**Hand-over after the depot visit: wheeled inspection robot with a six-axis camera arm**

The customer services trains. Today fitters crawl along the inspection lanes to look at bogies and underframes. They want a robot that drives along the train and holds a 3D camera to the places that matter.

- **Volume and price:** 60 a year. It is a premium product: uptime and safety come before price.
- **Lanes:** 600 mm wide between walls, dry concrete, cable covers up to 35 mm high between the wheel tracks. It turns round at the lane's end within a 1.3 m circle.
- **Size:** at most 1.2 m long over everything, and 1.15 m high with the arm stowed.
- **Mass:** at most 180 kg, for the depot's lifting table.
- **Driving:** 1 m/s. Four hours' work on a charge, from a 48 V system. A flat battery must be exchanged without lifting the robot.
- **Arm:** 7 kg at the tool face. The camera and its bracket take about 1.5 kg of that, and the rest is for later tools. The tool face is ISO 9409-1-50-4-M6.
- **Reach:** the tool face must get to 1.35 m above the floor, and 450 mm out beyond the robot's own flank. The camera must be able to look from any direction.
- **People:** fitters work in the same lanes. The robot must notice them on every side, slow down and stop. It needs emergency stops within reach at both ends. The arm must not drop when power fails, and a dead robot must be movable by hand or by rope.
- **Surroundings:** indoors, with brake dust, oil and water dripping from vehicles. Electronics must stay clean and dry.
- **Service:** electronics must be reachable without taking the arm off.

---

**1. What the lane and the load ask**

A 600 lane with 30 to spare on each side leaves 540 for the robot. I make the body 536 wide and 1000 long, with corners of R120.

The mass budget is 146 kg, or 151.5 kg with 5.5 kg of tools beside the camera. Three cases size the machine:

- **Turning on the spot.** Each wheel carries 151.5 × 9.81 / 4 = 372 N.
- **Rocking on an uneven floor.** Two wheels carry everything, 743 N each.
- **The arm stretched level with 7 kg.**

**2. Four fixed wheels that skid**

Steered wheels lose on width. A 240 × 76 wheel sweeps √(240² + 76²) = 252, so a pair takes 504 of the 540 and leaves 36 between them for the frame and the drives.

Fixed wheels on a 640 wheelbase and 448 track must scrub. At a friction of 0.9 that takes 372 × 0.9 × 0.82 × 0.12 = 33 N m a wheel, where 0.82 is the share of friction along the wheel. The gearmotor gives 1.27 × 40 × 0.8 = 40.6 N m rated and 90 peak. On two wheels the scrub doubles to 66, which only the peak covers. The gearmotor's 80 rpm on a 240 wheel is 1.0 m/s.

A servo in line with the axle doesn't fit. It has 140 from its mounting face to the centreline, and the servo with its adapter takes 142 before any gearbox. So the gearboxes are right-angled and the servos lie lengthwise.

**3. Keeping wheel loads out of the gearbox**

Each keyed C45 axle runs in two 6205 bearings in a turned 6061 housing. It has 0.1 play in the gearbox's hollow shaft, which only drives it. The housing centres the gearbox itself, so weld distortion in the frame can't misalign them.

**4. A low battery between the axles**

The 22 kg battery (440 × 190 × 142) hangs crosswise under the frame, its underside 96 above the floor. It slides out through a door in one skirt.

With the arm stretched sideways, 117 N m of tilt stands against 151.5 × 9.81 × 0.224 = 333 N m, a static factor of 2.8.

The frame is welded from 40 × 3 square tube in S235. With 743 N in the middle of a beam's 640 span, the section through an unfilled bush hole sees about 35 MPa, against a yield of 235. Fatigue at the welds is still to be calculated.

**5. An arm that folds over the deck**

A mast with a side boom would need 270 + 450 = 720 of boom, which can't swing in a 600 lane. A jointed arm folds.

The links are 360 and 310. The wrist offsets of 106 and 107 add √(106² + 107²) = 151, which makes 821 from the shoulder. The shoulder stands 721 high on a turned pedestal, carried by a four-post tower down to the beams.

**6. Two joint sizes, because the shoulder has little to spare**

| Joint | Load, N m | Available, N m |
|---|---|---|
| J2, arm level | 56 from the payload (7 × 9.81 × 0.82), about 117 with the arm | (1.75 − 0.03) × 100 × 0.7 = 120 rated, 180 peak |
| J4, load at the face | about 12 | 24 rated, 54 peak |
| J4, load 100 beyond the face | about 18 | 24 rated, 54 peak |

J1 to J3 share a size 25 strain wave reducer, good for 140 N m mean. Its life rating is only 87 N m at 2000 rpm, so long work with the arm stretched and loaded shortens its life; how far must be worked out for the customer's duty. J4 to J6 share a size 17. One size throughout would fail: each extra kilogram at J5 costs J2 9.81 × 0.67 = 6.6 N m, and only 3 are left.

Every joint is a cartridge: crossed-roller output bearing, reducer, frameless motor, brake and the magnet rings of two absolute encoders. It slides into a cast housing from the output end, and the joint's own board goes in from the rear. Cups with radial countersunk screws and a clocking pin join the links. The upper arm's waist, 78 outside and 70 inside, sees about 7 MPa at 117 N m, against a fatigue strength near 95.

**7. Leads through six turning joints**

The 48 V and CAN bus runs in loose cores through hollow shafts from board to board. Travel stays within one turn, so the cores twist and never wind up.

The camera's Ethernet lead is 5.5 thick and would leave the bus no room to twist in the wrist's 7.5 bore. It runs outside, in coils strapped to the links.

The camera itself is two image cameras, 84 apart, and a pattern projector. They share one 6 mm shelf, so that they keep their places to each other.

**8. Seeing people, and stopping**

Six safety scanners do this, one under each end and two on each flank, between battery and wheels. Corner scanners would collide with the tyres.

With one on a flank, the tyre next to it would hide a pocket up to 200 from the skin, and a fitter already in it when the robot starts would go unseen. The flank's other scanner looks past that tyre's corner, which lies 56 further out and 356 away. At the pocket's far end, 590 away, its line of sight is 56 × 590 / 356 = 93 out. The scanner stands 62 inside the skin, so a strip of 31 stays hidden, too narrow for a leg.

- A warning field slows the robot. A protective field ramps it down and holds it on its motors.
- Stop buttons at nose and tail start the same ramp, then cut the drives' power 0.7 s later, so all ten brakes close at rest.
- A key switch with its own battery opens the brakes of a dead robot. A towing eye sits at the tail.

**9. A dry bay under decks that come off round the arm**

The electrics stand on a 5 mm floor plate. Foam and sponge strips close its edges and the panel seams. Two filtered fans move the air, and drain plugs let water out.

Both decks are open toward the pedestal, so each slides away with the arm in place.

**10. Processes for 60 a year**

No part earns a moulding tool.

- **Frame:** sawn tube and laser-cut plate, welded in a jig. Critical holes are made after welding.
- **Shells, bands, rims:** 2 mm 5052, laser cut and rolled, with bends only at the corners and a crease in each skirt.
- **Joint housings and elbow:** A356 sand castings. 180 housings of each size carry a pattern, and only the locating faces and bores are milled.
- **Links and joint internals:** turned 6061 and C45. The large output hub is 42CrMo4, because its lip carries the preload of six M6 screws.
- **Fairings, covers, caps:** sintered PA12, free in shape at this volume.

**Bought**

- Gearmotors, wheels, reducers, frameless motors, brakes, bearings, seals and encoder rings.
- Battery, drives, converters, computers, scanners, lidar, optics and switchgear.

**Order of assembly**

1. Weld frame and tower; tap the bushes.
2. Fit the end scanners and the four bearing units with their gearmotors.
3. Screw down the floor with its electrics, then tower, pedestal and arm foot. Hang the battery case.
4. Slide on the shells; fit hubs, wheels, seals and bands.
5. Build each joint on the bench. Join the arm from J1 outward, threading the bus; close each cap once its plugs are in. Set the arm on its foot.
6. Slide in the front deck, fit the camera and its lead, then close the rear deck.
7. Slide in the battery, close its door with four screws, calibrate, and test the stop circuit.

**Check against the brief**

| Target | Verdict |
|---|---|
| 600 lane | Met: 540 over the rim screws |
| Length 1.2 m | Met: 1058 from nose sensors to towing eye |
| Turning circle 1.3 m | Met: about 1.1 m |
| Stowed height 1.15 m | Met: about 1015 |
| Cable covers 35 mm | Met: 45 under the flank scanners |
| 180 kg | Met on the 146 kg budget. Scanners and larger motors may bring it near 157; to be weighed |
| 1 m/s | Met: 1.0 |
| Four hours at 48 V | To be tested: 48 × 40 / 4 allows 480 W on average. Electronics may draw 275 of it; the share of drives and arm must be added up |
| Battery exchange | Met, from one side, where there is room to draw it 480 out |
| 7 kg at the tool face | Not shown: 117 of 120 N m at the face's centre is an estimate. To be summed from weighed parts and tested; if over, J2 needs a larger motor |
| ISO tool face | Met: four M6 on 50, recess 31.5, pin 6 |
| 1.35 m high, 450 beyond the flank | Met: about 1540, and 550 |
| Looking from any direction | Not shown: six axes allow it, but poses at a bogie must be checked within their travel and clear of the body and the lead |
| People on every side | Noticing met: six scanners leave only a strip beside each tyre in shadow, up to 31 from the skin. Stopping not shown: the fields must be sized from the measured stopping distance |
| Emergency stops at both ends | Met: one on the deck at each end |
| Arm holds without power | Met: J2's brake holds 2 × 100 = 200 N m against 117 |
| Dead robot movable | To be tested: the brakes open, but the wheels must turn their 40 to 1 gearboxes backward; the push follows from their back-driving torque, to be asked of the maker |
| Dust and drips | To be tested; if brake dust passes the fans' washable mats, they need finer filters |
| Access with the arm on | Met: both decks slide off, and 223 under the seat plate gives access to the arm controller |
| Premium cost | Not costed |

**Trade-offs still open**

- J2 has 3 N m in hand. A 7 kg tool whose weight sits more than about 55 mm beyond the face overruns its continuous rating, and calls for the larger motor.
- A power loss at full speed closes the brakes on a moving arm. I estimate 240 N m on J2's reducer, against 369 momentary. How many such stops it bears has to be calculated.
- The wheels are unsprung, so one may lift on a bad floor. How long the servos can then give 66 N m must be settled before release.

design.py (build123d, millimetres) builds the pieces and their assembly, and ends with product, the parts list, where each made piece names the folder of its shop programs. Its other words: bodies: what moves as one, the first standing still; joins: how the copies of a body hold; joints: a tree, each at 0 in the pose drawn; couples: gears, screws, belts and cables; rolls: how it runs on the floor; cables: drawn only; order: each copy with the way it comes from, and how far; show: about six seconds of the product at work; along: threaded on before the wire is fixed; yearly: how many are made in a year; spec: the ratings, loads, sizes and flows of such a product; drives: what moves each axis; tools: tool points with their payload. Part 1 of 5:

FILE: design.py
"""Wheeled train inspection robot with a six-axis camera arm. The nose points to -y."""

import functools
import math
from collections import namedtuple
from types import SimpleNamespace

from build123d import *


# Body
LENGTH, WIDTH, CORNER = 1000, 536, 120
SKIN = 2  # shells, bands and rims
SEAM = 1  # by which a panel stops short of its seam
SKIRT_Z, SHELL_Z, TONGUE_Z, WAIST_Z, RIM_Z, DECK_Z = 75, 165, 307, 416, 512, 535
DECK_T = 3
DECK_UNDER = DECK_Z - DECK_T
BAND_SEAM_Y = -350
SHELL_SEAM_Y = 345
ARCH_Z, ARCH_Y, SKIRT_Y = 285, 205, 125
ARCH_ROUND = (315, 291, 258)  # where the arch's outer edge turns, measured round the corner from the middle of the nose
ARCH_KNEE_Z = 212
CREASE_Z, CREASE_H, CREASE_IN = 278, 32, 8
BEND_R = 2
LIGHT_LOW, LIGHT_HIGH, LIGHT_W = 102, 175, 43  # inner edge at its foot and its head, from the middle of the nose
LIGHT_PLAY, LIGHT_LIP = 0.3, 6
LED_AT, LED_LEAN = (158, -478, 360), 33
LED_L, LED_W, LED_SCREWS, BOARD_T = 104, 18, 92, 1.6
SLOT_W, SLOT_H, SLOT_Z, SLOT_LIP = 104, 26, 477, 3
BEZEL_DEEP, BEZEL_SCREWS = 22, 112
GRILLE_Z, GRILLE_HOLE, GRILLE_PITCH, GRILLE_W, GRILLE_H = 262, 2.2, (7, 4), 78, 26
SONAR_X, SONAR_Z = 135, 222
SONAR_HOLE = 16.5
PANEL_HOLE = 22.3  # for 22 mm buttons, IEC 60947-5-1
REAR_FITTING_X, REAR_FITTING_Z, REAR_SONAR_Z = 55, 372, 330  # isolator, release switch and charging socket
TOW_D, TOW_HOLE = 24, 27  # the towing eye's bush and its hole in the rear shell
RIM_SCREW_Z, NOSE_SCREW_X, FRONT_SCREW_Y = 522, 105, -368
SIDE_SCREW_Y = [-317 + 198 * k for k in range(4)]
BAND_LUG, SHELL_LUG, LUG_L = (40, 5, 33), (25, 3, 16), 24  # angles: leg, wall, and the hole's place; the shell's pass outside the pillars
LUG_BORE, LUG_WASHER = 9, (15, 1.2)  # a panel is set 2 each way on its M5 screws
PILLAR_BORE, RIM_BORE = 6, 5
SIDE_LUG_Y, END_LUG_X, WING_LUG_Y = (-220, -20, 200, 320), 85, 367
SHELL_POST_L, UPPER_POST_X, LOWER_POST_X = 90, 113, 55  # posts on and under the floor hold the rear shell near its top and bottom edges
PILLAR_AF = 13
WAIST_RAIL, WAIST_RAIL_Y = (12, 2, 680), -5  # angle behind the seam of shell and band: leg, wall, length
STRIP_BACK, STRIP_SUNK, STRIP_FREE = (12, 5), 0.3, 1.5  # sponge T-strips in the skin's seams: back, stem behind the skin, and free stem over the gap
STRIP_END = 2.5  # beyond a light, where the waist's strip butts on the lens's lip
NOSE_FLAT, SIDE_FLAT = WIDTH / 2 - CORNER, LENGTH / 2 - CORNER
CORNER_ARC = (CORNER - SKIN / 2) * math.pi / 2

# On the deck
FAIRING_X, FAIRING_Y, FAIRING_TAIL, FAIRING_R = 180, -405, -161, 25
FACET_Y, FACET_TOP_Y, FACET_ANGLE = -228, -250, 8.5  # where the fairing's flanks turn in toward its tail
FAIRING_BAND_Z, FAIRING_Z, FAIRING_LEAN, FAIRING_RAKE = 555, 645, 17, 82
FAIRING_IN_X, FAIRING_IN_Y = 128, -345
NOTCH_X, NOTCH_Z, NICHE_X, NICHE_Z = 100, 637, 52, 621
PLINTH_H, PLINTH_Y = 6, -226
FAIRING_SCREW_Z, FAIRING_SCREW_X, FAIRING_SCREW_Y = 548, 109, -312
STIFFENER, STIFFENER_Y = (25, 3, 440), (20, 240)  # angles under the rear deck: leg, wall, length
COVER_T = 3  # wall of the printed covers
LINER_SCREWS = [(side * x, y) for side in (-1, 1) for x, y in ((152, -255), (135, -375))]
HOOD_Y, HOOD_DEEP, HOOD_X, HOOD_TOP_X, HOOD_Z = 400, 55, 107, 70, 616
HOOD_PANEL_X, HOOD_PANEL_TOP_X, HOOD_PANEL_Z = 90, 56, 601
HOOD_SCREWS = [(side * 92, HOOD_Y + 36) for side in (-1, 1)]
LIDAR_Y, LIDAR_D, LIDAR_PAD, LIDAR_LAYERS = -449, 96, 8, (30, 42, 4)
LIDAR_PCD, LIDAR_LEAD = 64, 20
STOP_AT, RESET_AT = (-190, -438), (-143, -430)
STOP_COLLAR, REAR_STOP_AT = 15, (190, 438)  # the second stop button
ARM_Y, SHOULDER_Z = -154, 721
COVER_X, COVER_TAIL, COVER_STEP_Z, COVER_Z, COVER_IN, LID_T = 120, -10, 612, 645, 14, 3
DECK_BOSSES = [(side * x, y) for x, y in ((115, -245), (144, -70)) for side in (-1, 1)]  # the front deck is screwed to the first two, the rear deck lies on the others
COVER_FOOT, COVER_NECK = 9, 6  # its wall at both ends
SEAL_LAP, SEAL_T, SEAL_X = 9, 6, 260  # the foam seal under the decks' seam and the pedestal cover, squeezed to 4
LID_SEAL = (104, 126, 2)  # it grips the arm's foot
COUPLER_Y, COUPLER_Z, INNER_LEAD_X = -81, 629, 68  # the camera lead's way through the pedestal cover
COVER_FLUTES = [-58 - 46 * k for k in range(3)]
COVER_SCREWS = [(side * x, y) for side in (-1, 1) for x, y in ((92, -38), (70, ARM_Y - 62))]

# Frame
TUBE, TUBE_T, TUBE_R = 40, 3, 4
BUSH_D, BUSH_HOLE = 14, 14.2  # tapped bushes, welded through the beams
BEAM_X, BEAM_L, FLOOR_UNDER, FLOOR_T = 130, 920, 290, 5
FLOOR_Z, BEAM_Z = FLOOR_UNDER + FLOOR_T, FLOOR_UNDER - TUBE / 2
FLOOR_IN, FLOOR_SEAL = 6.5, 6  # the floor's edge behind the skin, and the foam strip on it
BRACE_Y, TIE_Z = (-440, -150, 150, 440), 200
PLATE_T, BRACKET_W, BRACKET_BORE = 10, 130, 67
BRACKET_X = BEAM_X + TUBE / 2
TOWER_PITCH, TOWER_FOOT_L, SEAT_Z = 150, 290, 528
TOWER_SCREW_Y, DRIVER_HOLE = [ARM_Y + y for y in (-125, -30, 125)], 12
FLOOR_SCREW_Y = (-420, 90, 420)
PEDESTAL_D, PEDESTAL_BORE, FOOT_Z, FOOT_D, FOOT_T, FOOT_PCD = 160, 106, 601, 158, 12, 132
SEAT_HOLE, DUCT_HOLE = 60, 25
BATTERY, BATTERY_PAD = (440, 190, 142), 12
CASE_T, CASE_PLAY, CASE_FLANGE, CASE_LIP, CASE_SCREW_Y, CASE_END = 2, 1, 28, 30, 114, 253
FRAME_BORE = 7  # for M6 into the welded frame, ISO 273 coarse
BUFFER, END_BUFFER, BUFFER_Y, BUFFER_Z = (15, 25), (15, 10, 8), 60, 18  # rubber stops on both sides of the case's lip: for the closed skirt, and for the battery, with its stud
HATCH_Z, HATCH_POST, HATCH_SCREW_Z = 240, (10, 20), (110, 215)  # the battery slides out through the other skirt
DOOR_T, DOOR_Y, DOOR_Z, DOOR_BUFFER, DOOR_BUFFER_AT = 3, 122, 245, (20, 42), (75, 125)
SCANNER, SCANNER_H, SCANNER_Y, SCANNER_PLATE_T = 80, 110, 398, 5  # one under each end; it looks out below the shell
SCAN_PLANE, SCAN_CLEAR = 85, 5  # the plane that it scans lies this far below its base, and below the edge of the skin
FLANK_SCANNER, FLANK_PLATE_W = (206, -145, SKIRT_Z - SCAN_CLEAR + SCAN_PLANE), 50  # and two on each flank, between battery and wheels, each to see past the tyre beside the other; they look out below the skirt

# Wheels
WHEEL_D, TYRE_W, RIM_D, WHEEL_X, WHEEL_Y = 240, 76, 184, 224, 320
TREAD_BLOCKS, SPOKES, WHEEL_PCD = 32, 5, 46
DRIVE_PCD, HOUSING_FLANGE, HOUSING_D, HOUSING_L = 88, 106, 66, 45
AXLE_BEARING, AXLE_COLLAR, AXLE_COLLAR_L = (25, 52, 15), 31, 10  # 6205
AXLE_IN_D, AXLE_IN_L, AXLE_OUT_D, AXLE_OUT_L = 20, 65, 22, 31
AXLE_PLAY = 0.1  # in the gearbox's hollow shaft, which only drives it
HUB_D, HUB_NECK, HUB_NECK_L, HUB_FACE, HUB_PILOT, HUB_L = 62, 38, 7, 28, 34, 32
HUB_LAND, HUB_CONE_L = 32, 2  # the neck's end, which bears on the inner ring alone
HUB_WASHER_D, HUB_WASHER_T = 32, 6
IN_KEY, OUT_KEY = (6, 6, 32, 3.5), (6, 6, 25, 3.5)  # DIN 6885 A: width, height, length, depth in the shaft
KEYWAY_DEEP = 2.8  # in the hub, for a DIN 6885 key of 6 x 6
CIRCLIP_GROOVE, CIRCLIP_T = (55, 2.15), 2  # DIN 472 52 x 2
GEARBOX, GEARBOX_PILOT, SERVO, SERVO_L = 80, (70, 3), 60, 130
WHEEL_DISC = 10
HUB_AT, GEARBOX_AT = 2 * AXLE_BEARING[2] + AXLE_COLLAR_L, -2 * PLATE_T  # from the bracket's outer face

# Arm
UPPER_ARM, FOREARM, TOOL_L = 360, 310, 43
ELBOW_ANGLE, WRIST_1_ANGLE, WRIST_2_ANGLE, ROLL_ANGLE = 29, -25, -109, 5
ELBOW_DOME, ELBOW_REACH = 52, 85
PRESS, BOND, SLIP, RING_GAP = 0.02, 0.04, 0.05, 0.5  # fits
GASKET_T, CAP_GAP, DISC_T, CAP_T = 1.5, 1, 2, 2.5  # the foam gasket is squeezed into the gap
CAP_ROOF = 1.5  # under the cap's disc, clear of the board's inductor and sockets
LINK_SEAM = (1, 0.4, 132)  # the fine seam along the upper arm's waist, as a groove: width, depth, length
STRAP_W, STRAP_T, STRAP_AT = 12, 2, (100, 182)

# The two joint sizes. z runs along the joint's axis from the branch toward the cap; x runs out along the branch.
LARGE = SimpleNamespace(
    ring=105, belly=113, blend=8, face=-73, mouth=-60, branch=58, rear=50, slant=8, top=71, top_d=98, disc=82, ring_screw=4, ring_screws=16, ring_screw_z=5.5, cap_pcd=94, cap_screw=3,
    wall=4.5, spigot=90, spigot_bore=72, cup=10, pin=3, waist=78, waist_bore=70, rear_bore=86, rear_ring=9, cap_seat=8,  # housing and links
    mouth_bore=101, seat=-43, seat_ring=10, body=87, body_bore=66, flange=100.4, flange_pcd=92, flange_screw=3, flange_screws=12, flange_sunk=3.2, clamp_t=3, clamp_step=4.5,  # carrier
    roller=(50, 80, 13), roller_z=-53.5, roller_pcd=64.3, roller_d=4.9, web=96, web_z=-57, out_bore=24, out_pcd=40, out_screw=6, dowel=4, dowels=2, dowel_pcd=33,  # output
    gear=85, gear_z=-16, gear_w=10, gear_pcd=75, gear_hole=4.5, flex=63, flex_t=0.8, cam_hub=35, cam_hub_l=5.2,  # strain wave cup set 25
    boss=40, boss_z=-37.8, boss_t=5.3, boss_bore=20, boss_pcd=30, boss_screw=6, boss_screws=8,  # its flexspline's boss
    stator=69, stack_l=26, winding=5, stator_bore=51, rotor_bore=40, rim=2, lead_r=32.5, lead_angles=(169, 180, 191), motor_ways=10,  # motor
    can_end=36.5, pilot=2, tie_pcd=75, tie_screw=4, tie_hole=4.3, shield_end=40.5, nose=27, clip=(25.6, 4.6, 3.1), bore=18, bearing=(30, 42, 7), tube_bearing=(17, 23, 4), tube_bore=14, tube_pitch=1,
    brake=60, brake_l=14, brake_pcd=54, small_screw=3, standoff=20, board=84, bus_ways=4,
    lengths=dict(ring=16, cap=16, flange=20, out=20, boss=16, tie=65, brake=16, board=6, dowel=30))  # screws and pins
WRIST = SimpleNamespace(
    ring=76, belly=80, blend=6, face=-64, mouth=-53.5, branch=42, rear=35.5, slant=9, top=54, top_d=69, disc=56, ring_screw=3, ring_screws=12, ring_screw_z=4.25, cap_pcd=68, cap_screw=2.5,
    wall=4, spigot=64, spigot_bore=49, cup=8, pin=2.5, waist=66, waist_bore=58, rear_bore=62, rear_ring=8, cap_seat=5,  # housing and links
    mouth_bore=72.5, seat=-37.5, seat_ring=8, body=62, body_bore=45, flange=72, flange_pcd=66.5, flange_screw=2.5, flange_screws=8, flange_sunk=0, clamp_t=2.5, clamp_step=2.5,  # carrier
    roller=(30, 55, 10), roller_z=-45.5, roller_pcd=42.1, roller_d=3.8, web=68, web_z=-51, out_bore=14, out_pcd=22, out_screw=4, dowel=3, dowels=1, dowel_pcd=22,  # output
    gear=60, gear_z=-11.6, gear_w=6.5, gear_pcd=54, gear_hole=3.5, flex=43, flex_t=0.5, cam_hub=25, cam_hub_l=4.6,  # strain wave cup set 17
    boss=27.2, boss_z=-33, boss_t=3.6, boss_bore=11, boss_pcd=19, boss_screw=5, boss_screws=6,  # its flexspline's boss
    stator=50, stack_l=14, winding=4, stator_bore=35, rotor_bore=26, rim=1.6, lead_r=23, lead_angles=(180,), motor_ways=4,  # motor
    can_end=23, pilot=1.5, tie_pcd=54.5, tie_screw=2.5, tie_hole=2.7, shield_end=27, nose=18, clip=(17, 3.9, 2.4), bore=11, bearing=(25, 32, 4), tube_bearing=(10, 15, 4), tube_bore=7.5, tube_pitch=0.75,
    brake=42, brake_l=10.5, brake_pcd=37, small_screw=2.5, standoff=16, board=60, bus_ways=2,
    lengths=dict(ring=12, cap=12, flange=16, out=20, boss=12, tie=45, brake=12, board=6, dowel=20))  # screws and pin
PIN_L, PIN_OUT = 8, 3  # the pins that clock every cup and carrier
ROLLER_PILOT, ROLLER_SHOULDER, CLAMP_GAP = 3, 3.5, 0.2  # at the crossed roller bearing
CARRIER_COLLAR, CLAMP_LIP, CLAMP_DRAW = 2, 4, 0.1  # the clamp ring's step is faced to suit its bearing: the screws draw it this far, and it lands on the carrier
GEAR_HOLES, GEAR_PILOT, DOWEL_SUNK = 12, 2, 0.3
STACK_Z, CAN_NECK = 2.5, 4  # where the motor's stack begins; the can's end, which enters the housing's rear bore
WALL_GAP, WALL_T, SHAFT_SEAL = 1, 1.5, (3.5, 4)  # the wall between reducer and motor, and its seal's section and width
SHAFT_KEY, BRAKE_HUB_L = (3, 3, 6, 1.8), 8  # DIN 6885 A
CLIP_T, CLIP_SLOT = 1.2, 1.3  # DIN 471, before the wave generator; "clip" gives its groove, lugs and back
OUTPUT_CODE, MOTOR_CODE, CODE_T, CODE_THREAD = 29, (30, 44.5), 2, 4  # nonius magnet rings, the same in both sizes
CODE_GAP = 1.3  # from the rings to the board: 0.9 of chip and 0.4 of air
SLEEVE, SLEEVE_BORE, THERMISTOR_ANGLE, STUD = 5, 3.6, 105, 6
BOARD_FLAT, BOARD_NOTCH, PLUG_PITCH = 4, 3.5, 2
TOOL_FUSE = (20, 10, 8)
TOOL_D, TOOL_PCD, TOOL_RECESS, TOOL_PIN = 63, 50, 31.5, 6  # ISO 9409-1-50-4-M6
TOOL_NECK, TOOL_SOCKET_Z, TOOL_SOCKET_ANGLE = 12, 14, 215
TOOL_ROOM = 25

# Camera: x across, y up, z forward from its back
CAMERA_W, CAMERA_H, CAMERA_L, CAMERA_R, CAMERA_UP = 150, 64, 136, 18, 7
CAMERA_T, BACK_T, SHELF_T, SHELF_Y, SHELF_L, SHELF_W = 1.5, 8, 6, -19, 84, 112
MOUNT_H, MOUNT_T, MOUNT_W, MOUNT_EAR, MOUNT_SCREWS = 35, 8, 118, 28, 100
CAMERA_PINS, CAMERA_PIN = [(-38, 0), (38, 7)], (4, 12)  # one stands off the middle, so that the camera fits one way only
VENT_ROWS, VENT_PITCH, VENT_L, VENT_W, VENT_FROM, VENT_TO, VENT_Y = 5, (13, 5.5), 10, 2.5, 30, 122, 9
CAMERA_SCREW = (10, 23)  # y and z of the screw in each side
CAMERA_POST, CAMERA_POST_L = 10, 20  # the square post on the back plate that takes it
WINDOW_X, WINDOW_Y, WINDOW_WAIST_X, WINDOW_WAIST_Y = 64, 20, 22, 11
EYE_X, OPTIC_Y = 42, SHELF_Y + SHELF_T / 2 + 15
CAMERA_SOCKET, PLUG_TAIL = (55, 20), (-22, 0, 11)

# Bought boxes on the floor plate: size, place, finish
Unit = namedtuple("Unit", "size at finish grams sold_as")
UNITS = {
    "Computer": Unit((200, 150, 70), (0, 215), "black anodised aluminium", 2800, "fanless industrial computer 24 V 90 W with a 60 W power over Ethernet port"),
    "Arm controller": Unit((180, 128, 47), (0, ARM_Y), "dark grey paint", 1100, "robot arm controller 48 V 600 W with CAN, protective stop, emergency stop and 24 V release inputs and safe state outputs"),
    "Motion controller": Unit((160, 70, 36), (0, -335), "black anodised aluminium", 420, "motion controller 24 V 10 W with CAN, light and audio outputs"),
    "Inertial unit": Unit((44, 40, 24), (0, -420), "orange plastic", 70, "inertial measurement unit 12 V 1 W"),
    "Wheel driver": Unit((56, 130, 100), (188, -20), "black anodised aluminium", 950, "dual servo drive 48 V, 2 x 30 A peak, CAN, safe stop ramps, STO, safe speed and brake outputs and 24 V release input"),
    "Converter 24 V": Unit((56, 110, 96), (188, 225), "aluminium", 800, "DC-DC converter 48 V to 24 V 12.5 A"),
    "Converter 12 V": Unit((56, 110, 60), (-188, 225), "aluminium", 420, "DC-DC converter 48 V to 12 V 5 A"),
    "Router": Unit((56, 100, 84), (-188, -235), "dark grey paint", 450, "wireless router with eight-port Ethernet switch 12 V 10 W"),
    "Brake resistor": Unit((50, 100, 26), (188, -235), "gold anodised aluminium", 380, "braking resistor 5 ohm 200 W with chopper and thermal switch"),
    "Safety controller": Unit((56, 120, 70), (175, 372), "yellow plastic", 480, "safety controller 24 V 8 W for six laser scanners, with speed inputs, field switching and stop outputs"),
    "Release battery": Unit((56, 90, 70), (-175, 365), "black plastic", 600, "backup battery 24 V 2.5 Ah with charger, protection board, thermistor and 5 A fuse")}
UNIT_EAR, UNIT_EAR_T, PORT, PORT_PITCH = 12, 2, (12, 8, 6), (14, 10)
RAIL_Y, RAIL_L, RAIL_SCREWS = 45, 260, 200  # 35 mm rail, EN 60715
RAIL_UNITS = {
    "Charge relay": Unit((27, 76, 60), (-113,), "grey plastic", 150, "DC relay 60 V 30 A, coil 12 V"),
    "Main fuse": Unit((27, 76, 66), (-84,), "grey plastic", 160, "two-way fuse holder 80 V DC with fuses 63 A and 25 A"),
    "Contactor": Unit((36, 76, 70), (-50, -12), "black plastic", 330, "DC contactor 80 A 60 V, coil 24 V, with precharge"),
    "Safety relay": Unit((45, 76, 100), (31,), "yellow plastic", 330, "safety relay 24 V with six two-channel inputs, manual reset, three instant and four off-delayed contacts"),
    "Terminal block": Unit((30, 76, 48), (71, 103), "grey plastic", 140, "two-pole distribution terminal block 58 V 100 A with four blade fuses")}
FAN, FAN_T, FAN_PITCH, FAN_BORE, FAN_AT, FILTER_T = 80, 25, 71.5, 76, (50, 372), 10
# Cable holes in the floor, by the split grommet that seals them: the cables' diameter and number, and each hole's place and turn
Duct = namedtuple("Duct", "d count at")
DUCTS = {
    "Floor grommet": Duct(9, 1, [(side * 188, end * 135, 0) for end in (-1, 1) for side in (-1, 1)]),
    "Battery grommet": Duct(7, 2, [(188, 90, 90)]),
    "Nose grommet": Duct(3.5, 3, [(80, -400, 0)]),
    "Scanner grommet": Duct(5, 2, [(0, -260, 0), (0, 318, 180), (224, -142, 90), (-224, 142, 270), (224, 142, 120), (-224, -142, 270)])}
DUCT_WEB, DUCT_SQUEEZE = 2, 1.5  # between two cables in a grommet; its oversize, which the hole squeezes onto them
DRAIN_AT, DRAIN_THREAD, DRAIN_BORE, DRAIN_HEAD = (228, 420), (10, 1), 6, (14, 8)  # a drain plug in each corner of the floor

PITCH = {2.5: 0.45, 3: 0.5, 4: 0.7, 5: 0.8, 6: 1, 8: 1.25, 10: 1.5}
TAP_DRILL = {2.5: 2.05, 3: 2.5, 4: 3.3, 5: 4.2, 6: 5, 8: 6.8, 10: 8.5}
CLEAR = {2.5: 2.9, 3: 3.4, 4: 4.5, 5: 5.5, 6: 6.6, 8: 9, 10: 11}
HEAD = {2.5: 4.5, 3: 5.5, 4: 7, 5: 8.5, 6: 10, 8: 13, 10: 16}
KEY_AF = {2.5: 2, 3: 2.5, 4: 3, 5: 4, 6: 5, 8: 6, 10: 8}
UP, DOWN = (0, 0, 1), (0, 0, -1)
STAND = (Align.CENTER, Align.CENTER, Align.MIN)
HANG = (Align.CENTER, Align.CENTER, Align.MAX)


# ---------------------------------------------------------------- sketches and holes

def outline(points, plane=Plane.XY):
    """A face through (u, v) points. A third number rounds that corner, or chamfers it if negative."""
    if sum(a[0] * b[1] - a[1] * b[0] for a, b in zip(points, points[1:] + points[:1])) < 0:
        points = points[::-1]
    with BuildSketch(plane) as sketch:
        with BuildLine():
            Polyline([p[:2] for p in points], close=True)
        make_face()
        for u, v, *size in points:
            if size and size[0]:
                corner = sketch.vertices().sort_by_distance((u, v, 0))[0]
                fillet(corner, size[0]) if size[0] > 0 else chamfer(corner, -size[0])
    return sketch.sketch


def profile(points):
    """Half section of a round piece through (diameter, z) points."""
    return outline([(d / 2, *rest) for d, *rest in points], Plane.XZ)


def both_sides(points):
    """An outline that is symmetric about u = 0, from its right half."""
    return points + [(-u, *rest) for u, *rest in points[::-1]]


def polar(r, angle, z=0):
    return (r * math.cos(math.radians(angle)), r * math.sin(math.radians(angle)), z)


def circle_of(pcd, count, z=0, start=0):
    return [polar(pcd / 2, start + 360 * k / count, z) for k in range(count)]


# d is the finished diameter; thread: it is tapped; pilot: depth of the tap drill in a blind hole; sink: countersink diameter; fine: a pitch that isn't the coarse one
Bore = namedtuple("Bore", "at along d depth thread pilot sink reamed fine", defaults=(False, 0, 0, False, 0))


def plain(places, along, d, depth):
    return [Bore(at, along, d, depth) for at in places]


def reamed(places, along, d, depth, blind=False):
    return [Bore(at, along, d, depth, pilot=blind * depth, reamed=True) for at in places]


def tapped(places, along, size, depth, blind=False):
    return [Bore(at, along, size, depth, True, blind * (depth + 3 * PITCH[size])) for at in places]


def radial(d, count, z, size, depth, thread=False, sink=0):
    """Holes toward the axis, evenly spaced round a diameter."""
    return [Bore(polar(d / 2, a, z), polar(-1, a), size, depth, thread, 0, sink) for a in [(k + 0.5) * 360 / count for k in range(count)]]


def moved(holes, place):
    turn = Location((0, 0, 0), place.orientation)
    return [h._replace(at=tuple((place * Pos(h.at)).position), along=tuple((turn * Pos(h.along)).position)) for h in holes]


def mouth(hole, back=0):
    """The place of a screw in a hole: z points out of it."""
    return Plane(Vector(hole.at) - Vector(hole.along) * back, z_dir=-Vector(hole.along)).location


def drill(holes):
    """Cuts holes in the part that is being built."""
    for kind in dict.fromkeys(h[2:] for h in holes):
        d, depth, thread, pilot, sink, *_ = kind
        with Locations(*[mouth(h) for h in holes if h[2:] == kind]):
            Cylinder(d / 2, depth, align=HANG, mode=Mode.SUBTRACT)
            if thread and pilot:
                Cylinder(TAP_DRILL[d] / 2, pilot, align=HANG, mode=Mode.SUBTRACT)
            if sink:
                Cone(d / 2, sink / 2, (sink - d) / 2, align=HANG, mode=Mode.SUBTRACT)


def threads(holes):
    return [{"male": False, "d": h.d, "pitch": h.fine or PITCH[h.d], "from": list(h.at), "to": list(Vector(h.at) + Vector(h.along) * h.depth)} for h in holes if h.thread]


def make_ring(bore, outside, height, z=0):
    with BuildPart() as ring:
        with BuildSketch(Plane.XY.offset(z)):
            Circle(outside / 2)
            Circle(bore / 2, mode=Mode.SUBTRACT)
        extrude(amount=height)
    return ring.part


def make_turned(points, holes=()):
    with BuildPart() as piece:
        revolve(profile(points), Axis.Z)
        drill(holes)
    return piece.part


def make_plate(face, thickness, holes=()):
    with BuildPart() as plate:
        extrude(face, thickness, dir=UP)
        drill(holes)
    return plate.part


# ---------------------------------------------------------------- shells, bands and rims
# Each is drawn flat, as (s, z): s runs round the body from the middle of its end.

def round_to(y):
    """s of a place on the side."""
    return NOSE_FLAT + CORNER_ARC + SIDE_FLAT + y


def on_skin(s, z, behind=0):
    """The place on the body's skin at (s, z), with its z axis pointing out."""
    run = abs(s) - NOSE_FLAT
    turn = min(max(run, 0), CORNER_ARC) / CORNER_ARC * math.pi / 2
    out = Vector(math.sin(turn), -math.cos(turn), 0)
    at = Vector(min(abs(s), NOSE_FLAT), -SIDE_FLAT + max(run - CORNER_ARC, 0), z) + out * (CORNER - behind)
    side = math.copysign(1, s)
    out = Vector(side * out.X, out.Y, 0)
    return Plane((side * at.X, at.Y, z), x_dir=Vector(UP).cross(out), z_dir=out)


def corner_punch(face):
    """A flat face carried square through the rounded corner."""
    diagonal, centre = Vector(1, -1, 0).normalized(), Vector(NOSE_FLAT, -SIDE_FLAT, 0)

    def carried(point, reach):
        skin = on_skin(point.X, point.Y)
        return skin.origin + skin.z_dir * ((reach - (skin.origin - centre).dot(diagonal)) / skin.z_dir.dot(diagonal))

    def edge(flat, reach):
        a, b = flat @ 0, flat @ 1
        if flat.geom_type == GeomType.LINE and min(abs(a.X - b.X), abs(a.Y - b.Y)) < 1e-6:
            return Edge.make_line(carried(a, reach), carried(b, reach))
        return Edge.make_spline([carried(flat @ (k / 8), reach) for k in range(9)], parameters=list(range(9)))

    return Solid.make_loft([Wire([edge(e, reach) for e in face.outer_wire().order_edges()]) for reach in (CORNER / 2, CORNER + 10)], ruled=True)


def zone(flat, s0, s1):
    return (flat & outline([(s0, 0), (s1, 0), (s1, DECK_Z), (s0, DECK_Z)])).faces() if flat.bounding_box().max.X > s0 else []


def make_wrapped(flat, behind=0, thickness=SKIN, mirrored=True):
    """The right half of a flat outline, rolled round the front corner."""
    side = NOSE_FLAT + CORNER_ARC
    ring = Pos(NOSE_FLAT, -SIDE_FLAT) * make_ring(2 * (CORNER - behind - thickness), 2 * (CORNER - behind), DECK_Z + 10)
    end, corner, flank = zone(flat, 0, NOSE_FLAT), zone(flat, NOSE_FLAT, side), zone(flat, side, side + LENGTH)
    with BuildPart() as panel:
        for face in end:
            extrude(on_skin(0, 0, behind) * face, thickness, dir=(0, 1, 0))
        for face in corner:
            add(ring & corner_punch(face))
        for face in flank:
            extrude(on_skin(side, 0, behind) * Pos(-side, 0) * face, thickness, dir=(-1, 0, 0))
        if mirrored:
            mirror(about=Plane.YZ)
    return panel.part


def light_corners(grow=0):
    """The light's four corners: foot and head of its inner edge, head and foot of its outer edge."""
    lean = (LIGHT_HIGH - LIGHT_LOW) / (WAIST_Z - TONGUE_Z)
    across, up = grow * math.hypot(1, lean), grow * lean
    return [(LIGHT_LOW - across - up, TONGUE_Z - grow, 3 + grow), (LIGHT_HIGH - across + up, WAIST_Z + grow, 28 + grow),
            (LIGHT_HIGH + LIGHT_W + across + up, WAIST_Z + grow, 3 + grow), (LIGHT_LOW + LIGHT_W + across - up, TONGUE_Z - grow, 20 + grow)]


def shell_edge():
    """The white shell's lower edge, from the middle of an end up into the wheel arch."""
    top, knee, foot = ARCH_ROUND
    return [(0, SHELL_Z), (foot, SHELL_Z, 40), (knee, ARCH_KNEE_Z, 60), (top, ARCH_Z, 20)]


def skirt_edge(drop=0):
    """One edge of the skirt between the wheels, as (y, z) from its foot; drop is what the crease takes up."""
    at = lambda z: SKIRT_Y + (ARCH_Y - SKIRT_Y) * (z - SHELL_Z) / (ARCH_Z - SHELL_Z)
    low = CREASE_Z - CREASE_H
    return [(SKIRT_Y, SKIRT_Z - drop, 4), (SKIRT_Y, SHELL_Z - drop, 40), (at(low), low - drop), (at(CREASE_Z), CREASE_Z), (ARCH_Y, ARCH_Z, 5)]


def grille_spots():
    """Staggered rows in an oval; the right half."""
    (along, up), r = GRILLE_PITCH, GRILLE_H / 2
    spots = [((k + row % 2 / 2) * along, row * up) for row in range(-int(r // up), int(r // up) + 1) for k in range(GRILLE_W // along)]
    return [(x, GRILLE_Z + z) for x, z in spots if math.hypot(max(x - GRILLE_W / 2 + r, 0), z) < r]


def hatch_screws():
    """(y, z) of the battery door's screws."""
    return [(end * (CASE_Y + CASE_T + HATCH_POST[1] / 2), z) for end in (-1, 1) for z in HATCH_SCREW_Z]


def hatch_flat():
    """What is cut from the left skirt, as (y, z)."""
    with BuildSketch() as cut:
        add(outline(both_sides([(CASE_Y, 0), (CASE_Y, HATCH_Z, 3)])))
        with Locations(*hatch_screws()):
            Circle(LUG_BORE / 2)
    return cut.sketch


def front_shell_flat(drop=0):
    skirt, middle, end = skirt_edge(drop), round_to(0), round_to(SHELL_SEAM_Y)
    _, _, head, foot = light_corners()
    with BuildSketch() as flat:
        add(outline(shell_edge() + [(middle - y, *rest) for y, *rest in skirt[::-1]] + [(middle + y, *rest) for y, *rest in skirt]
                    + [(end, ARCH_Z), (end, WAIST_Z), (*head[:2], 0), foot, (0, TONGUE_Z)]))
        with Locations((SONAR_X, SONAR_Z)):
            Circle(SONAR_HOLE / 2, mode=Mode.SUBTRACT)
        with Locations(*grille_spots()):
            Circle(GRILLE_HOLE / 2, mode=Mode.SUBTRACT)
    return flat.sketch


def make_front_shell():
    x, low, span = WIDTH / 2, CREASE_Z - CREASE_H, ARCH_Y + 20
    shift = SKIN * math.tan(math.atan2(CREASE_IN, CREASE_H) / 2)
    crease = outline([(x, ARCH_Z + 10), (x, CREASE_Z - shift / 2, BEND_R + SKIN), (x - CREASE_IN, low - shift / 2, BEND_R), (x - CREASE_IN, 0),
                      (x - CREASE_IN - SKIN, 0), (x - CREASE_IN - SKIN, low + shift / 2, BEND_R + SKIN), (x - SKIN, CREASE_Z + shift / 2, BEND_R), (x - SKIN, ARCH_Z + 10)], Plane.XZ)
    with BuildPart() as skirt:
        extrude(outline(both_sides(skirt_edge() + [(span, ARCH_Z), (span, ARCH_Z + 5)]), Plane.YZ), x + 5, dir=(1, 0, 0))
        extrude(crease, span + 5, both=True, mode=Mode.INTERSECT)
        mirror(about=Plane.YZ)
    with BuildPart() as shell:
        add(make_wrapped(front_shell_flat()))
        Box(WIDTH + 10, 2 * span, ARCH_Z + 5, align=STAND, mode=Mode.SUBTRACT)
        add(skirt.part)
        extrude(Plane.YZ * hatch_flat(), WIDTH, dir=(1, 0, 0), mode=Mode.SUBTRACT)
    return shell.part


def rear_shell_flat():
    end = round_to(-SHELL_SEAM_Y - SEAM)
    return outline(shell_edge() + [(end, ARCH_Z), (end, WAIST_Z), (0, WAIST_Z)])


def rear_fittings_flat():
    """The holes in the rear shell, on both sides of its middle."""
    with BuildSketch() as cut:
        for d, z, places in ((PANEL_HOLE, REAR_FITTING_Z, (-REAR_FITTING_X, 0, REAR_FITTING_X)), (SONAR_HOLE, REAR_SONAR_Z, (-SONAR_X, SONAR_X)), (TOW_HOLE, BEAM_Z, (0,))):
            with Locations(*[(x, z) for x in places]):
                Circle(d / 2)
    return cut.sketch


def make_rear_shell():
    wrapped, holes = make_wrapped(rear_shell_flat()), rear_fittings_flat()
    with BuildPart() as shell:
        add(wrapped)
        extrude(on_skin(0, 0) * holes, SKIN, dir=(0, 1, 0), mode=Mode.SUBTRACT)
    return shell.part


def nose_band_flat():
    end = round_to(BAND_SEAM_Y - SEAM)
    foot, head, _, _ = light_corners(SEAM)
    lean = (head[0] - foot[0]) / (head[1] - foot[1])
    with BuildSketch() as flat:
        add(outline([(0, TONGUE_Z + SEAM), (foot[0] + 2 * SEAM * lean, TONGUE_Z + SEAM), head, (end, WAIST_Z + SEAM), (end, RIM_Z - SEAM), (0, RIM_Z - SEAM)]))
        with Locations((0, SLOT_Z)):
            SlotOverall(SLOT_W + 2 * (SLOT_LIP + LIGHT_PLAY), SLOT_H + 2 * (SLOT_LIP + LIGHT_PLAY), mode=Mode.SUBTRACT)
    return flat.sketch


def make_nose_band():
    return make_wrapped(nose_band_flat())


def strip_flat(end, z0, z1, screws=()):
    with BuildSketch() as flat:
        add(outline([(0, z0), (end, z0), (end, z1), (0, z1)]))
        for s in screws:
            with Locations((s, RIM_SCREW_Z)):
                Circle(RIM_BORE / 2, mode=Mode.SUBTRACT)
    return flat.sketch


FRONT_STATIONS = [NOSE_SCREW_X, round_to(FRONT_SCREW_Y)]
REAR_STATIONS = [NOSE_SCREW_X] + [round_to(-y) for y in SIDE_SCREW_Y]


def rear_band_flat():
    return strip_flat(round_to(-BAND_SEAM_Y - SEAM), WAIST_Z + SEAM, RIM_Z - SEAM)


def make_rear_band():
    return make_wrapped(rear_band_flat())


def rim_holes(stations):
    return [Bore(tuple(at.origin), tuple(-at.z_dir), RIM_BORE, SKIN) for at in (on_skin(side * s, RIM_SCREW_Z) for s in stations for side in (-1, 1))]


def front_rim_flat(screws=()):
    return strip_flat(round_to(BAND_SEAM_Y - SEAM), RIM_Z + SEAM, DECK_UNDER, screws)


def make_front_rim():
    return make_wrapped(front_rim_flat(FRONT_STATIONS))


def rear_rim_flat(screws=()):
    return strip_flat(round_to(-BAND_SEAM_Y - SEAM), RIM_Z + SEAM, DECK_UNDER, screws)


def make_rear_rim():
    return make_wrapped(rear_rim_flat(REAR_STATIONS))


# A lug stands with its back on the skin: x along the skin, y up, z outward.
BAND_LUG_Z = DECK_UNDER - BAND_LUG[0]
RIM_THREAD = tapped([(0, RIM_SCREW_Z - BAND_LUG_Z, 0)], DOWN, 4, BAND_LUG[1])


def lug_hole(lug):
    _, wall, reach = lug
    return plain([(0, wall, -reach)], (0, -1, 0), LUG_BORE, wall)


def angle_section(leg, wall):
    return [(0, 0), (leg, 0), (leg, -wall), (wall, -wall), (wall, -leg), (0, -leg)]


def make_angle(leg, wall, length, holes=()):
    with BuildPart() as angle:
        extrude(outline(angle_section(leg, wall), Plane.YZ), length / 2, both=True)
        drill(holes)
    return angle.part


def make_shell_lug():
    return make_angle(*SHELL_LUG[:2], LUG_L, lug_hole(SHELL_LUG))


def make_band_lug():
    return make_angle(*BAND_LUG[:2], LUG_L, lug_hole(BAND_LUG) + RIM_THREAD)


def make_waist_rail():
    return make_angle(*WAIST_RAIL)


ABOUT_TURN = Rot(0, 0, 180)


def stations(front, rear, z):
    return [end * on_skin(side * s, z, SKIN).location for end, row in ((Location(), front), (ABOUT_TURN, rear)) for s in row for side in (-1, 1)]


BAND_LUGS = stations(FRONT_STATIONS, REAR_STATIONS, BAND_LUG_Z)
FRONT_LUGS = stations([END_LUG_X] + [round_to(y) for y in SIDE_LUG_Y], [], FLOOR_Z)
FLOOR_LUGS = FRONT_LUGS + stations([], [END_LUG_X, round_to(-WING_LUG_Y)], FLOOR_Z)
UPPER_LUGS = stations([], [UPPER_POST_X], FLOOR_Z + SHELL_POST_L)
LOWER_LUGS = [lug * ABOUT_TURN for lug in stations([], [LOWER_POST_X], FLOOR_UNDER - SHELL_POST_L)]
SHELL_LUGS = FLOOR_LUGS + UPPER_LUGS + LOWER_LUGS


def lug_spots(lugs, size=SHELL_LUG):
    return [tuple((lug * Pos(0, 0, -size[2])).position)[:2] for lug in lugs]


PILLAR_SPOTS, LUG_SPOTS, UPPER_POSTS, LOWER_POSTS = lug_spots(BAND_LUGS, BAND_LUG), lug_spots(FLOOR_LUGS), lug_spots(UPPER_LUGS), lug_spots(LOWER_LUGS)
PILLAR_L = BAND_LUG_Z - FLOOR_Z


def post_holes(length):
    return tapped([(0, 0, length)], DOWN, 5, 13, blind=True) + tapped([(0, 0, 0)], UP, 5, 13, blind=True)


def make_post(length):
    with BuildPart() as post:
        with BuildSketch():
            RegularPolygon(PILLAR_AF / 2, 6, major_radius=False)
        extrude(amount=length)
        drill(post_holes(length))
    return post.part


def make_pillar():
    return make_post(PILLAR_L)


def make_shell_post():
    return make_post(SHELL_POST_L)


# Every seam of the electrics bay is shut by a sponge T-strip, drawn at its free size: the panels squeeze its stem, and its back laps both from behind

def strip_layers(gap):
    """Stem and back: how far behind the skin's face each begins."""
    return (STRIP_SUNK, SKIN - STRIP_SUNK, STRIP_FREE * gap), (SKIN, STRIP_BACK[1], STRIP_BACK[0])


def make_seam_frame(z, gap, upright_y, low, high):
    """A strip right round the body, with one joined to it in the upright seam of each side."""
    with BuildPart() as frame:
        for behind, deep, wide in strip_layers(gap):
            with BuildSketch(Plane.XY.offset(z - wide / 2)):
                for inset, mode in ((behind, Mode.ADD), (behind + deep, Mode.SUBTRACT)):
                    RectangleRounded(WIDTH - 2 * inset, LENGTH - 2 * inset, CORNER - inset, mode=mode)
            extrude(amount=wide)
            with Locations(*[(side * (WIDTH / 2 - behind - deep / 2), upright_y, low) for side in (-1, 1)]):
                Box(deep, wide, high - low, align=STAND)
    return frame.part


def make_rim_seal():
    """Its back is cut away at the lugs."""
    frame = make_seam_frame(RIM_Z, 2 * SEAM, BAND_SEAM_Y, WAIST_Z + (SEAM + STRIP_BACK[0]) / 2, DECK_UNDER)
    with BuildPart() as seal:
        add(frame)
        with Locations(*BAND_LUGS):
            Box(LUG_L, BAND_LUG[0], 2 * STRIP_BACK[1], align=(Align.CENTER, Align.MIN, Align.MAX), mode=Mode.SUBTRACT)
    return seal.part


def make_waist_seal():
    """It runs from light to light round the tail; its back is cut away at the waist rails."""
    frame, light = make_seam_frame(WAIST_Z + SEAM / 2, SEAM, SHELL_SEAM_Y + SEAM / 2, FLOOR_Z, WAIST_Z), on_skin(LIGHT_HIGH + LIGHT_W + STRIP_END, 0)
    (x0, y0, _), (x1, y1, _) = light.offset(-CORNER).origin, light.offset(CORNER).origin
    with BuildPart() as seal:
        add(frame)
        extrude(outline(both_sides([(x0, y0), (x1, y1)])), DECK_Z, dir=UP, mode=Mode.SUBTRACT)
        with Locations((0, WAIST_RAIL_Y)):
            Box(WIDTH - 2 * SKIN, WAIST_RAIL[2], DECK_Z, align=STAND, mode=Mode.SUBTRACT)
    return seal.part


def make_tongue_seal():
    """Its stem runs from light to light, its back from lug to lug."""
    with BuildPart() as seal:
        for (behind, deep, wide), reach in zip(strip_layers(SEAM), (LIGHT_LOW, END_LUG_X - LUG_L / 2)):
            with Locations((0, behind + (deep - LENGTH) / 2, TONGUE_Z + SEAM / 2)):
                Box(2 * reach, deep, wide)
    return seal.part


# ---------------------------------------------------------------- lights and nose fittings

def led_place(side):
    """The LED board: x along it, z toward the lens."""
    x, y, z = LED_AT
    return Plane((side * x, y, z), x_dir=(side * math.sin(math.radians(LED_LEAN)), 0, math.cos(math.radians(LED_LEAN))), z_dir=(0, -1, 0)).location


LED_HOLES = plain([(k * LED_SCREWS / 2, 0, 0) for k in (-1, 1)], UP, 3.2, BOARD_T)


@functools.cache
def make_left_lens():
    back = SKIN + 0.1
    outside = Pos(NOSE_FLAT, -SIDE_FLAT) * Cylinder(CORNER - back - 1, DECK_Z, align=STAND) + Pos(0, -SIDE_FLAT) * Box(2 * NOSE_FLAT, 2 * (CORNER - back - 1), DECK_Z, align=STAND)
    with BuildPart() as posts:
        with Locations(*[led_place(1) * Pos(h.at) * Pos(0, 0, BOARD_T) for h in LED_HOLES]):
            Cylinder(3.5, 30, align=STAND)
            Cylinder(1.2, 9, align=STAND, mode=Mode.SUBTRACT)
        add(outside, mode=Mode.INTERSECT)
    with BuildPart() as lens:
        add(make_wrapped(outline(light_corners(LIGHT_LIP)), back, SKIN, mirrored=False))
        add(make_wrapped(outline(light_corners(-LIGHT_PLAY)), 0, back + 0.5, mirrored=False))
        add(posts.part)
    return lens.part


def make_right_lens():
    return mirror(make_left_lens(), Plane.YZ)


def make_led_board():
    return make_plate(RectangleRounded(LED_L, LED_W, 2), BOARD_T, LED_HOLES)


BEZEL_AT = on_skin(0, SLOT_Z, SKIN).location
BEZEL_HOLES = plain([(k * BEZEL_SCREWS / 2, 0, -BEZEL_DEEP) for k in (-1, 1)], UP, 2.4, 9)


def make_nose_bezel():
    with BuildPart() as bezel:
        for wider, higher, reach in ((24, 20, -2), (16, 6, -BEZEL_DEEP), (2 * SLOT_LIP, 2 * SLOT_LIP, SKIN)):  # flange, funnel and lip
            with BuildSketch():
                SlotOverall(SLOT_W + wider, SLOT_H + higher)
                SlotOverall(SLOT_W, SLOT_H, mode=Mode.SUBTRACT)
            extrude(amount=reach)
        fillet(bezel.faces().sort_by(Axis.Z)[-1].inner_wires()[0].edges(), SLOT_LIP - 0.5)
        drill(BEZEL_HOLES)
    return bezel.part


# ---------------------------------------------------------------- deck

LIDAR_SCREWS = circle_of(LIDAR_PCD, 3, start=90)
DECK_SCREWS = LINER_SCREWS + HOOD_SCREWS
ANTENNA_AT, SMALL_HOLE = (0, HOOD_Y + 30), 12


def deck_half(gap):
    """The deck ahead of its seam, which runs from the rims' seam round the foot of the fairing to the pedestal cover."""
    wide, step = FAIRING_X + 4 + gap, FAIRING_TAIL + 3 + gap
    return outline(both_sides([(WIDTH, -LENGTH), (WIDTH, BAND_SEAM_Y + gap), (wide, BAND_SEAM_Y + gap, 10 - gap), (wide, step, 10 + gap)]))


def deck_flat(half, mode, holes):
    """Both decks are open toward the pedestal cover, and come off with the arm in place."""
    cover = cover_plan(-SEAM)
    with BuildSketch() as flat:
        RectangleRounded(WIDTH, LENGTH, CORNER)
        add(half, mode=mode)
        add(cover, mode=Mode.SUBTRACT)
        for d, places in holes:
            with Locations(*places):
                Circle(d / 2, mode=Mode.SUBTRACT)
    return flat.sketch


def make_front_deck():
    holes = ((PANEL_HOLE, [STOP_AT, RESET_AT]), (SMALL_HOLE, [(0, LIDAR_Y)]), (CLEAR[6], DECK_BOSSES[:2]), (CLEAR[4], LINER_SCREWS + [(x, LIDAR_Y + y) for x, y, _ in LIDAR_SCREWS]))
    return make_plate(deck_flat(deck_half(-SEAM), Mode.INTERSECT, holes), DECK_T)


def make_rear_deck():
    return make_plate(deck_flat(deck_half(SEAM), Mode.SUBTRACT, ((PANEL_HOLE, [REAR_STOP_AT]), (SMALL_HOLE + 0.5, [ANTENNA_AT]), (CLEAR[4], HOOD_SCREWS))), DECK_T)


def seal_bed():
    """What lies under the decks' seam and the pedestal cover."""
    wide, narrow, cover = deck_half(SEAL_LAP), deck_half(-SEAL_LAP), cover_plan(-SEAM - SEAL_LAP)
    with BuildSketch() as bed:
        add(wide)
        add(narrow, mode=Mode.SUBTRACT)
        Rectangle(2 * SEAL_X, LENGTH, mode=Mode.INTERSECT)
        add(cover)
    return bed.sketch


def make_deck_seal():
    bed, inside = seal_bed(), cover_plan(COVER_FOOT)
    with BuildSketch() as flat:
        add(bed)
        add(inside, mode=Mode.SUBTRACT)
        with Locations(*TOWER_SCREWS):
            Circle(DRIVER_HOLE / 2, mode=Mode.SUBTRACT)
    return make_plate(flat.sketch, SEAL_T)


def make_deck_stiffener():
    return make_angle(*STIFFENER)


LIDAR_PAD_HOLES = plain(LIDAR_SCREWS, UP, CLEAR[4], LIDAR_PAD)


def lidar_pad_flat():
    with BuildSketch() as flat:
        Circle(LIDAR_D / 2 - 3)
        Circle(LIDAR_LEAD / 2, mode=Mode.SUBTRACT)
    return flat.sketch


def make_lidar_pad():
    return make_plate(lidar_pad_flat(), LIDAR_PAD, LIDAR_PAD_HOLES)


@functools.cache
def fairing_body(wall):
    """The front fairing as a solid, or the room that lies a wall inside it."""
    rows = [(DECK_Z, 0, FACET_Y), (FAIRING_BAND_Z, 0, FACET_Y), (FAIRING_Z - 3, FAIRING_LEAN, FACET_TOP_Y), (FAIRING_Z, FAIRING_LEAN + 3, FACET_TOP_Y)]
    if wall:
        rows = [(DECK_Z, wall, FACET_Y), (FAIRING_BAND_Z, wall, FACET_Y), (FAIRING_Z - wall, FAIRING_LEAN + wall, FACET_TOP_Y)]
    slope, turn = FAIRING_RAKE / (FAIRING_Z - DECK_Z), math.tan(math.radians(FACET_ANGLE))
    tail = FAIRING_TAIL - wall * math.hypot(1, slope)
    plans = [outline(both_sides([(FAIRING_X - inset, FAIRING_Y + inset, FAIRING_R - wall), (FAIRING_X - inset, y), (FAIRING_X - inset + y * turn, 0)]), Plane.XY.offset(z)) for z, inset, y in rows]
    with BuildPart() as body:
        loft(plans, ruled=True)
        split(bisect_by=Plane((0, tail, DECK_Z), z_dir=(0, 1, slope)), keep=Keep.BOTTOM)
        with Locations((0, 0, NOTCH_Z - wall)):
            Box(2 * (NOTCH_X + wall), LENGTH, 50, align=STAND, mode=Mode.SUBTRACT)
    return body.part


def fairing_opening(grow):
    return Pos(0, 0, DECK_Z - 1) * extrude(RectangleRounded(2 * (FAIRING_IN_X + grow), -2 * (FAIRING_IN_Y - grow), 12 + grow), 150)

FAIRING_HOLES = [Bore(at, along, 3.4, COVER_T + 1) for side in (-1, 1) for at, along in (
    ((side * FAIRING_SCREW_X, FAIRING_Y, FAIRING_SCREW_Z), (0, 1, 0)), ((side * FAIRING_X, FAIRING_SCREW_Y, FAIRING_SCREW_Z), (-side, 0, 0)))]


def make_front_fairing():
    outside, room, opening = fairing_body(0), fairing_body(COVER_T), fairing_opening(0)
    with BuildPart() as fairing:
        add(outside)
        add([room, opening], mode=Mode.SUBTRACT)
        with Locations((0, FAIRING_Y, 0)):
            Box(2 * NICHE_X, 60, NICHE_Z, align=STAND, mode=Mode.SUBTRACT)
            Box(WIDTH, 2 * (PLINTH_Y - FAIRING_Y), DECK_Z + PLINTH_H, align=STAND, mode=Mode.SUBTRACT)
        drill(FAIRING_HOLES)
    return fairing.part


def make_fairing_liner():
    room, play = fairing_body(COVER_T + 0.3), 0.3
    opening, lining = fairing_opening(0), fairing_opening(COVER_T)
    with BuildPart() as liner:
        add(lining)
        with Locations((0, FAIRING_Y, DECK_Z)):
            Box(2 * (NICHE_X + COVER_T), 130, NICHE_Z + COVER_T - DECK_Z, align=STAND)
            Box(WIDTH, LENGTH, COVER_T, align=STAND)
        with Locations(*[(x, y, DECK_Z) for x, y in LINER_SCREWS]):
            Cylinder(5, 14, align=STAND)
        with Locations(*[(*h.at[:2], DECK_Z) for h in FAIRING_HOLES]):
            Cylinder(14, FAIRING_BAND_Z - DECK_Z - 1, align=STAND)
        add(room, mode=Mode.INTERSECT)
        with BuildSketch(Plane.XY.offset(DECK_Z)):  # the plinth, which shows under the fairing's edge
            RectangleRounded(2 * FAIRING_X - 2, -2 * FAIRING_Y - 2, FAIRING_R - 1)
            RectangleRounded(2 * FAIRING_X - 16, -2 * FAIRING_Y - 16, FAIRING_R - 8, mode=Mode.SUBTRACT)
            split(bisect_by=Plane.XZ.offset(play - PLINTH_Y))
        extrude(amount=PLINTH_H)
        add(opening, mode=Mode.SUBTRACT)
        with Locations((0, FAIRING_Y, 0)):
            Box(2 * NICHE_X, 2 * (FAIRING_IN_Y - COVER_T - FAIRING_Y), NICHE_Z, align=STAND, mode=Mode.SUBTRACT)
        drill([h._replace(d=2.4, depth=11) for h in FAIRING_HOLES] + plain([(x, y, DECK_Z) for x, y in LINER_SCREWS], UP, 3.4, 12))
    return liner.part


def hood_panel_face(grow=0):
    knee = FAIRING_BAND_Z - DECK_Z - 6
    return outline(both_sides([(HOOD_PANEL_X + grow, 3 - grow), (HOOD_PANEL_X + grow, knee, 10), (HOOD_PANEL_TOP_X + grow, HOOD_PANEL_Z - DECK_Z + grow, 6)]))


HOOD_FACE = Plane((0, HOOD_Y, DECK_Z), x_dir=(1, 0, 0), z_dir=(0, -1, 0))


def make_rear_fairing():
    def section(wall):
        return HOOD_FACE * outline(both_sides([(HOOD_X - wall, 0), (HOOD_X - wall, FAIRING_BAND_Z - DECK_Z, 12), (HOOD_TOP_X - wall / 2, HOOD_Z - DECK_Z - wall, 16 - wall)]))

    with BuildPart() as hood:
        extrude(section(0), HOOD_DEEP, dir=(0, 1, 0))
        fillet([e for e in hood.edges() if e.center().Z > DECK_Z and abs((e @ 0 - e @ 1).Y) < 1], 3)
        extrude(Pos(0, COVER_T + DISC_T, 0) * section(COVER_T), HOOD_DEEP - 2 * COVER_T - DISC_T, dir=(0, 1, 0), mode=Mode.SUBTRACT)
        extrude(HOOD_FACE * hood_panel_face(0.3), DISC_T, dir=(0, 1, 0), mode=Mode.SUBTRACT)
        with Locations(*[(x + math.copysign(4, x), y, DECK_Z) for x, y in HOOD_SCREWS]):
            Box(19, 12, 14, align=STAND)
        drill(plain([(x, y, DECK_Z) for x, y in HOOD_SCREWS], UP, 3.4, 12))
    return hood.part


def make_rear_fairing_panel():
    return make_plate(hood_panel_face(), DISC_T)


def cover_plan(inset, z=0):
    """The pedestal cover from above: round in front of the arm, square behind."""
    x, tail = COVER_X - inset, COVER_TAIL - inset
    with BuildSketch(Plane.XY.offset(z)) as plan:
        with BuildLine():
            FilletPolyline((x, ARM_Y), (x, tail), (-x, tail), (-x, ARM_Y), radius=10 - min(inset, 0))
            ThreePointArc((-x, ARM_Y), (0, ARM_Y - x), (x, ARM_Y))
        make_face()
    return plan.sketch


COVER_FOLDS = [(-DECK_T, 0), (4, 0), (8, 6), (12, 1), (16, 7), (20, 2), (24, 7), (26, 0), (38, 1), (41, 12), (50, 12), (53, 0), (COVER_STEP_Z - DECK_Z - 3, 0), (COVER_STEP_Z - DECK_Z, COVER_IN),
               (COVER_Z - DECK_Z, COVER_IN)]  # height and inset


def make_pedestal_cover():
    inner = [(-DECK_T, COVER_FOOT), (24, 10), (26, 5), (36, 5), (39, 15), (52, 15), (56, 3.5), (COVER_STEP_Z - DECK_Z - 6, 3.5), (COVER_STEP_Z - DECK_Z - 2, COVER_IN + COVER_NECK), (COVER_Z - DECK_Z, COVER_IN + COVER_NECK)]
    with BuildPart() as cover:
        loft([cover_plan(inset, DECK_Z + h) for h, inset in COVER_FOLDS], ruled=True)
        loft([cover_plan(inset, DECK_Z + h) for h, inset in inner], ruled=True, mode=Mode.SUBTRACT)
        with Locations(*[(x, y, DECK_UNDER) for x, y in COVER_SCREWS]):
            Cylinder(9, COVER_Z - DECK_UNDER, align=STAND)
            Cylinder(7, DECK_UNDER - SEAT_Z, align=HANG)  # feet that set the seal's squeeze
        with Locations(*[(side * (COVER_X - COVER_IN + 3), y, COVER_STEP_Z + 1) for side in (-1, 1) for y in COVER_FLUTES]):
            Cylinder(6, COVER_Z, align=STAND, mode=Mode.SUBTRACT)
        drill([h for x, y in COVER_SCREWS for h in (Bore((x, y, SEAT_Z), UP, 3.4, 14), Bore((x, y, COVER_Z), DOWN, 2.4, 9))]
              + plain([(COVER_X, COUPLER_Y, COUPLER_Z)], (-1, 0, 0), SMALL_HOLE + 0.5, COVER_IN + COVER_NECK))
    return cover.part


def pedestal_lid_flat():
    with BuildSketch() as flat:
        add(cover_plan(0))
        for d, places in ((LARGE.ring + 3, [(0, ARM_Y)]), (CLEAR[3], COVER_SCREWS)):
            with Locations(*places):
                Circle(d / 2, mode=Mode.SUBTRACT)
    return flat.sketch


def make_pedestal_lid():
    return make_plate(pedestal_lid_flat(), LID_T)


def make_lid_seal():
    return make_ring(*LID_SEAL)


# ---------------------------------------------------------------- frame

def make_tube(length, holes):
    """Square tube along y, about its middle."""
    with BuildPart() as tube:
        with BuildSketch(Plane.XZ):
            RectangleRounded(TUBE, TUBE, TUBE_R)
            RectangleRounded(TUBE - 2 * TUBE_T, TUBE - 2 * TUBE_T, TUBE_R - TUBE_T, mode=Mode.SUBTRACT)
        extrude(amount=length / 2, both=True)
        drill(holes)
    return tube.part


BEAM_BUSHES = [Pos(0, y) for y in (*TOWER_SCREW_Y, *FLOOR_SCREW_Y)] + [Pos(0, end * CASE_SCREW_Y) * Rot(180, 0, 0) for end in (-1, 1)]
BEAM_HOLES = plain([(0, bush.position.Y, TUBE / 2) for bush in BEAM_BUSHES], DOWN, BUSH_HOLE, TUBE)
BUSH_HOLES = tapped([(0, 0, TUBE / 2)], DOWN, 6, 14, blind=True)
VENT_HOLE = plain([(0, 0, -TUBE / 2)], UP, 5, TUBE_T)
BRACE_L, TIE_L, POST_L = 2 * BEAM_X - TUBE, 2 * BRACKET_X, SEAT_Z - FLOOR_Z - 2 * PLATE_T


def make_main_beam():
    return make_tube(BEAM_L, BEAM_HOLES)


def make_beam_bush():
    return make_turned([(0, -TUBE / 2), (BUSH_D, -TUBE / 2), (BUSH_D, TUBE / 2), (0, TUBE / 2)], BUSH_HOLES)


def make_cross_brace():
    return make_tube(BRACE_L, VENT_HOLE)


def make_bracket_tie():
    return make_tube(TIE_L, VENT_HOLE)


def make_tower_post():
    return make_tube(POST_L, VENT_HOLE)


DRIVE_SCREWS = circle_of(DRIVE_PCD, 4, start=45)
DRIVE_HOLES = plain([(x, y, PLATE_T) for x, y, _ in DRIVE_SCREWS], DOWN, CLEAR[8], PLATE_T)
HOUSING_HOLES = moved(DRIVE_HOLES, Pos(0, 0, GEARBOX_AT))


def drive_bracket_flat():
    low, top = -HOUSING_FLANGE / 2 - 2, FLOOR_UNDER - 8 - WHEEL_D / 2
    with BuildSketch() as flat:
        add(outline(both_sides([(-low, low, 40), (BRACKET_W / 2, top, 5)])))
        Circle(BRACKET_BORE / 2, mode=Mode.SUBTRACT)
    return flat.sketch


def make_drive_bracket():
    return make_plate(drive_bracket_flat(), PLATE_T, DRIVE_HOLES)


TOWER_FOOT_HOLES = plain([(0, y - ARM_Y, PLATE_T) for y in TOWER_SCREW_Y], DOWN, FRAME_BORE, PLATE_T)
TOWER_FOOT_W = 50


def tower_foot_flat():
    return RectangleRounded(TOWER_FOOT_W, TOWER_FOOT_L, 5)


def make_tower_foot():
    return make_plate(tower_foot_flat(), PLATE_T, TOWER_FOOT_HOLES)


SEAT_DOWELS, INNER_LEAD_AT = circle_of(FOOT_PCD, 2, start=45), (INNER_LEAD_X, COUPLER_Y)
SEAT_HOLES = reamed([(x, ARM_Y + y, PLATE_T) for x, y, _ in SEAT_DOWELS], DOWN, 6 + SLIP, PLATE_T) + plain([(x, y, PLATE_T) for x, y in COVER_SCREWS], DOWN, CLEAR[4], PLATE_T)
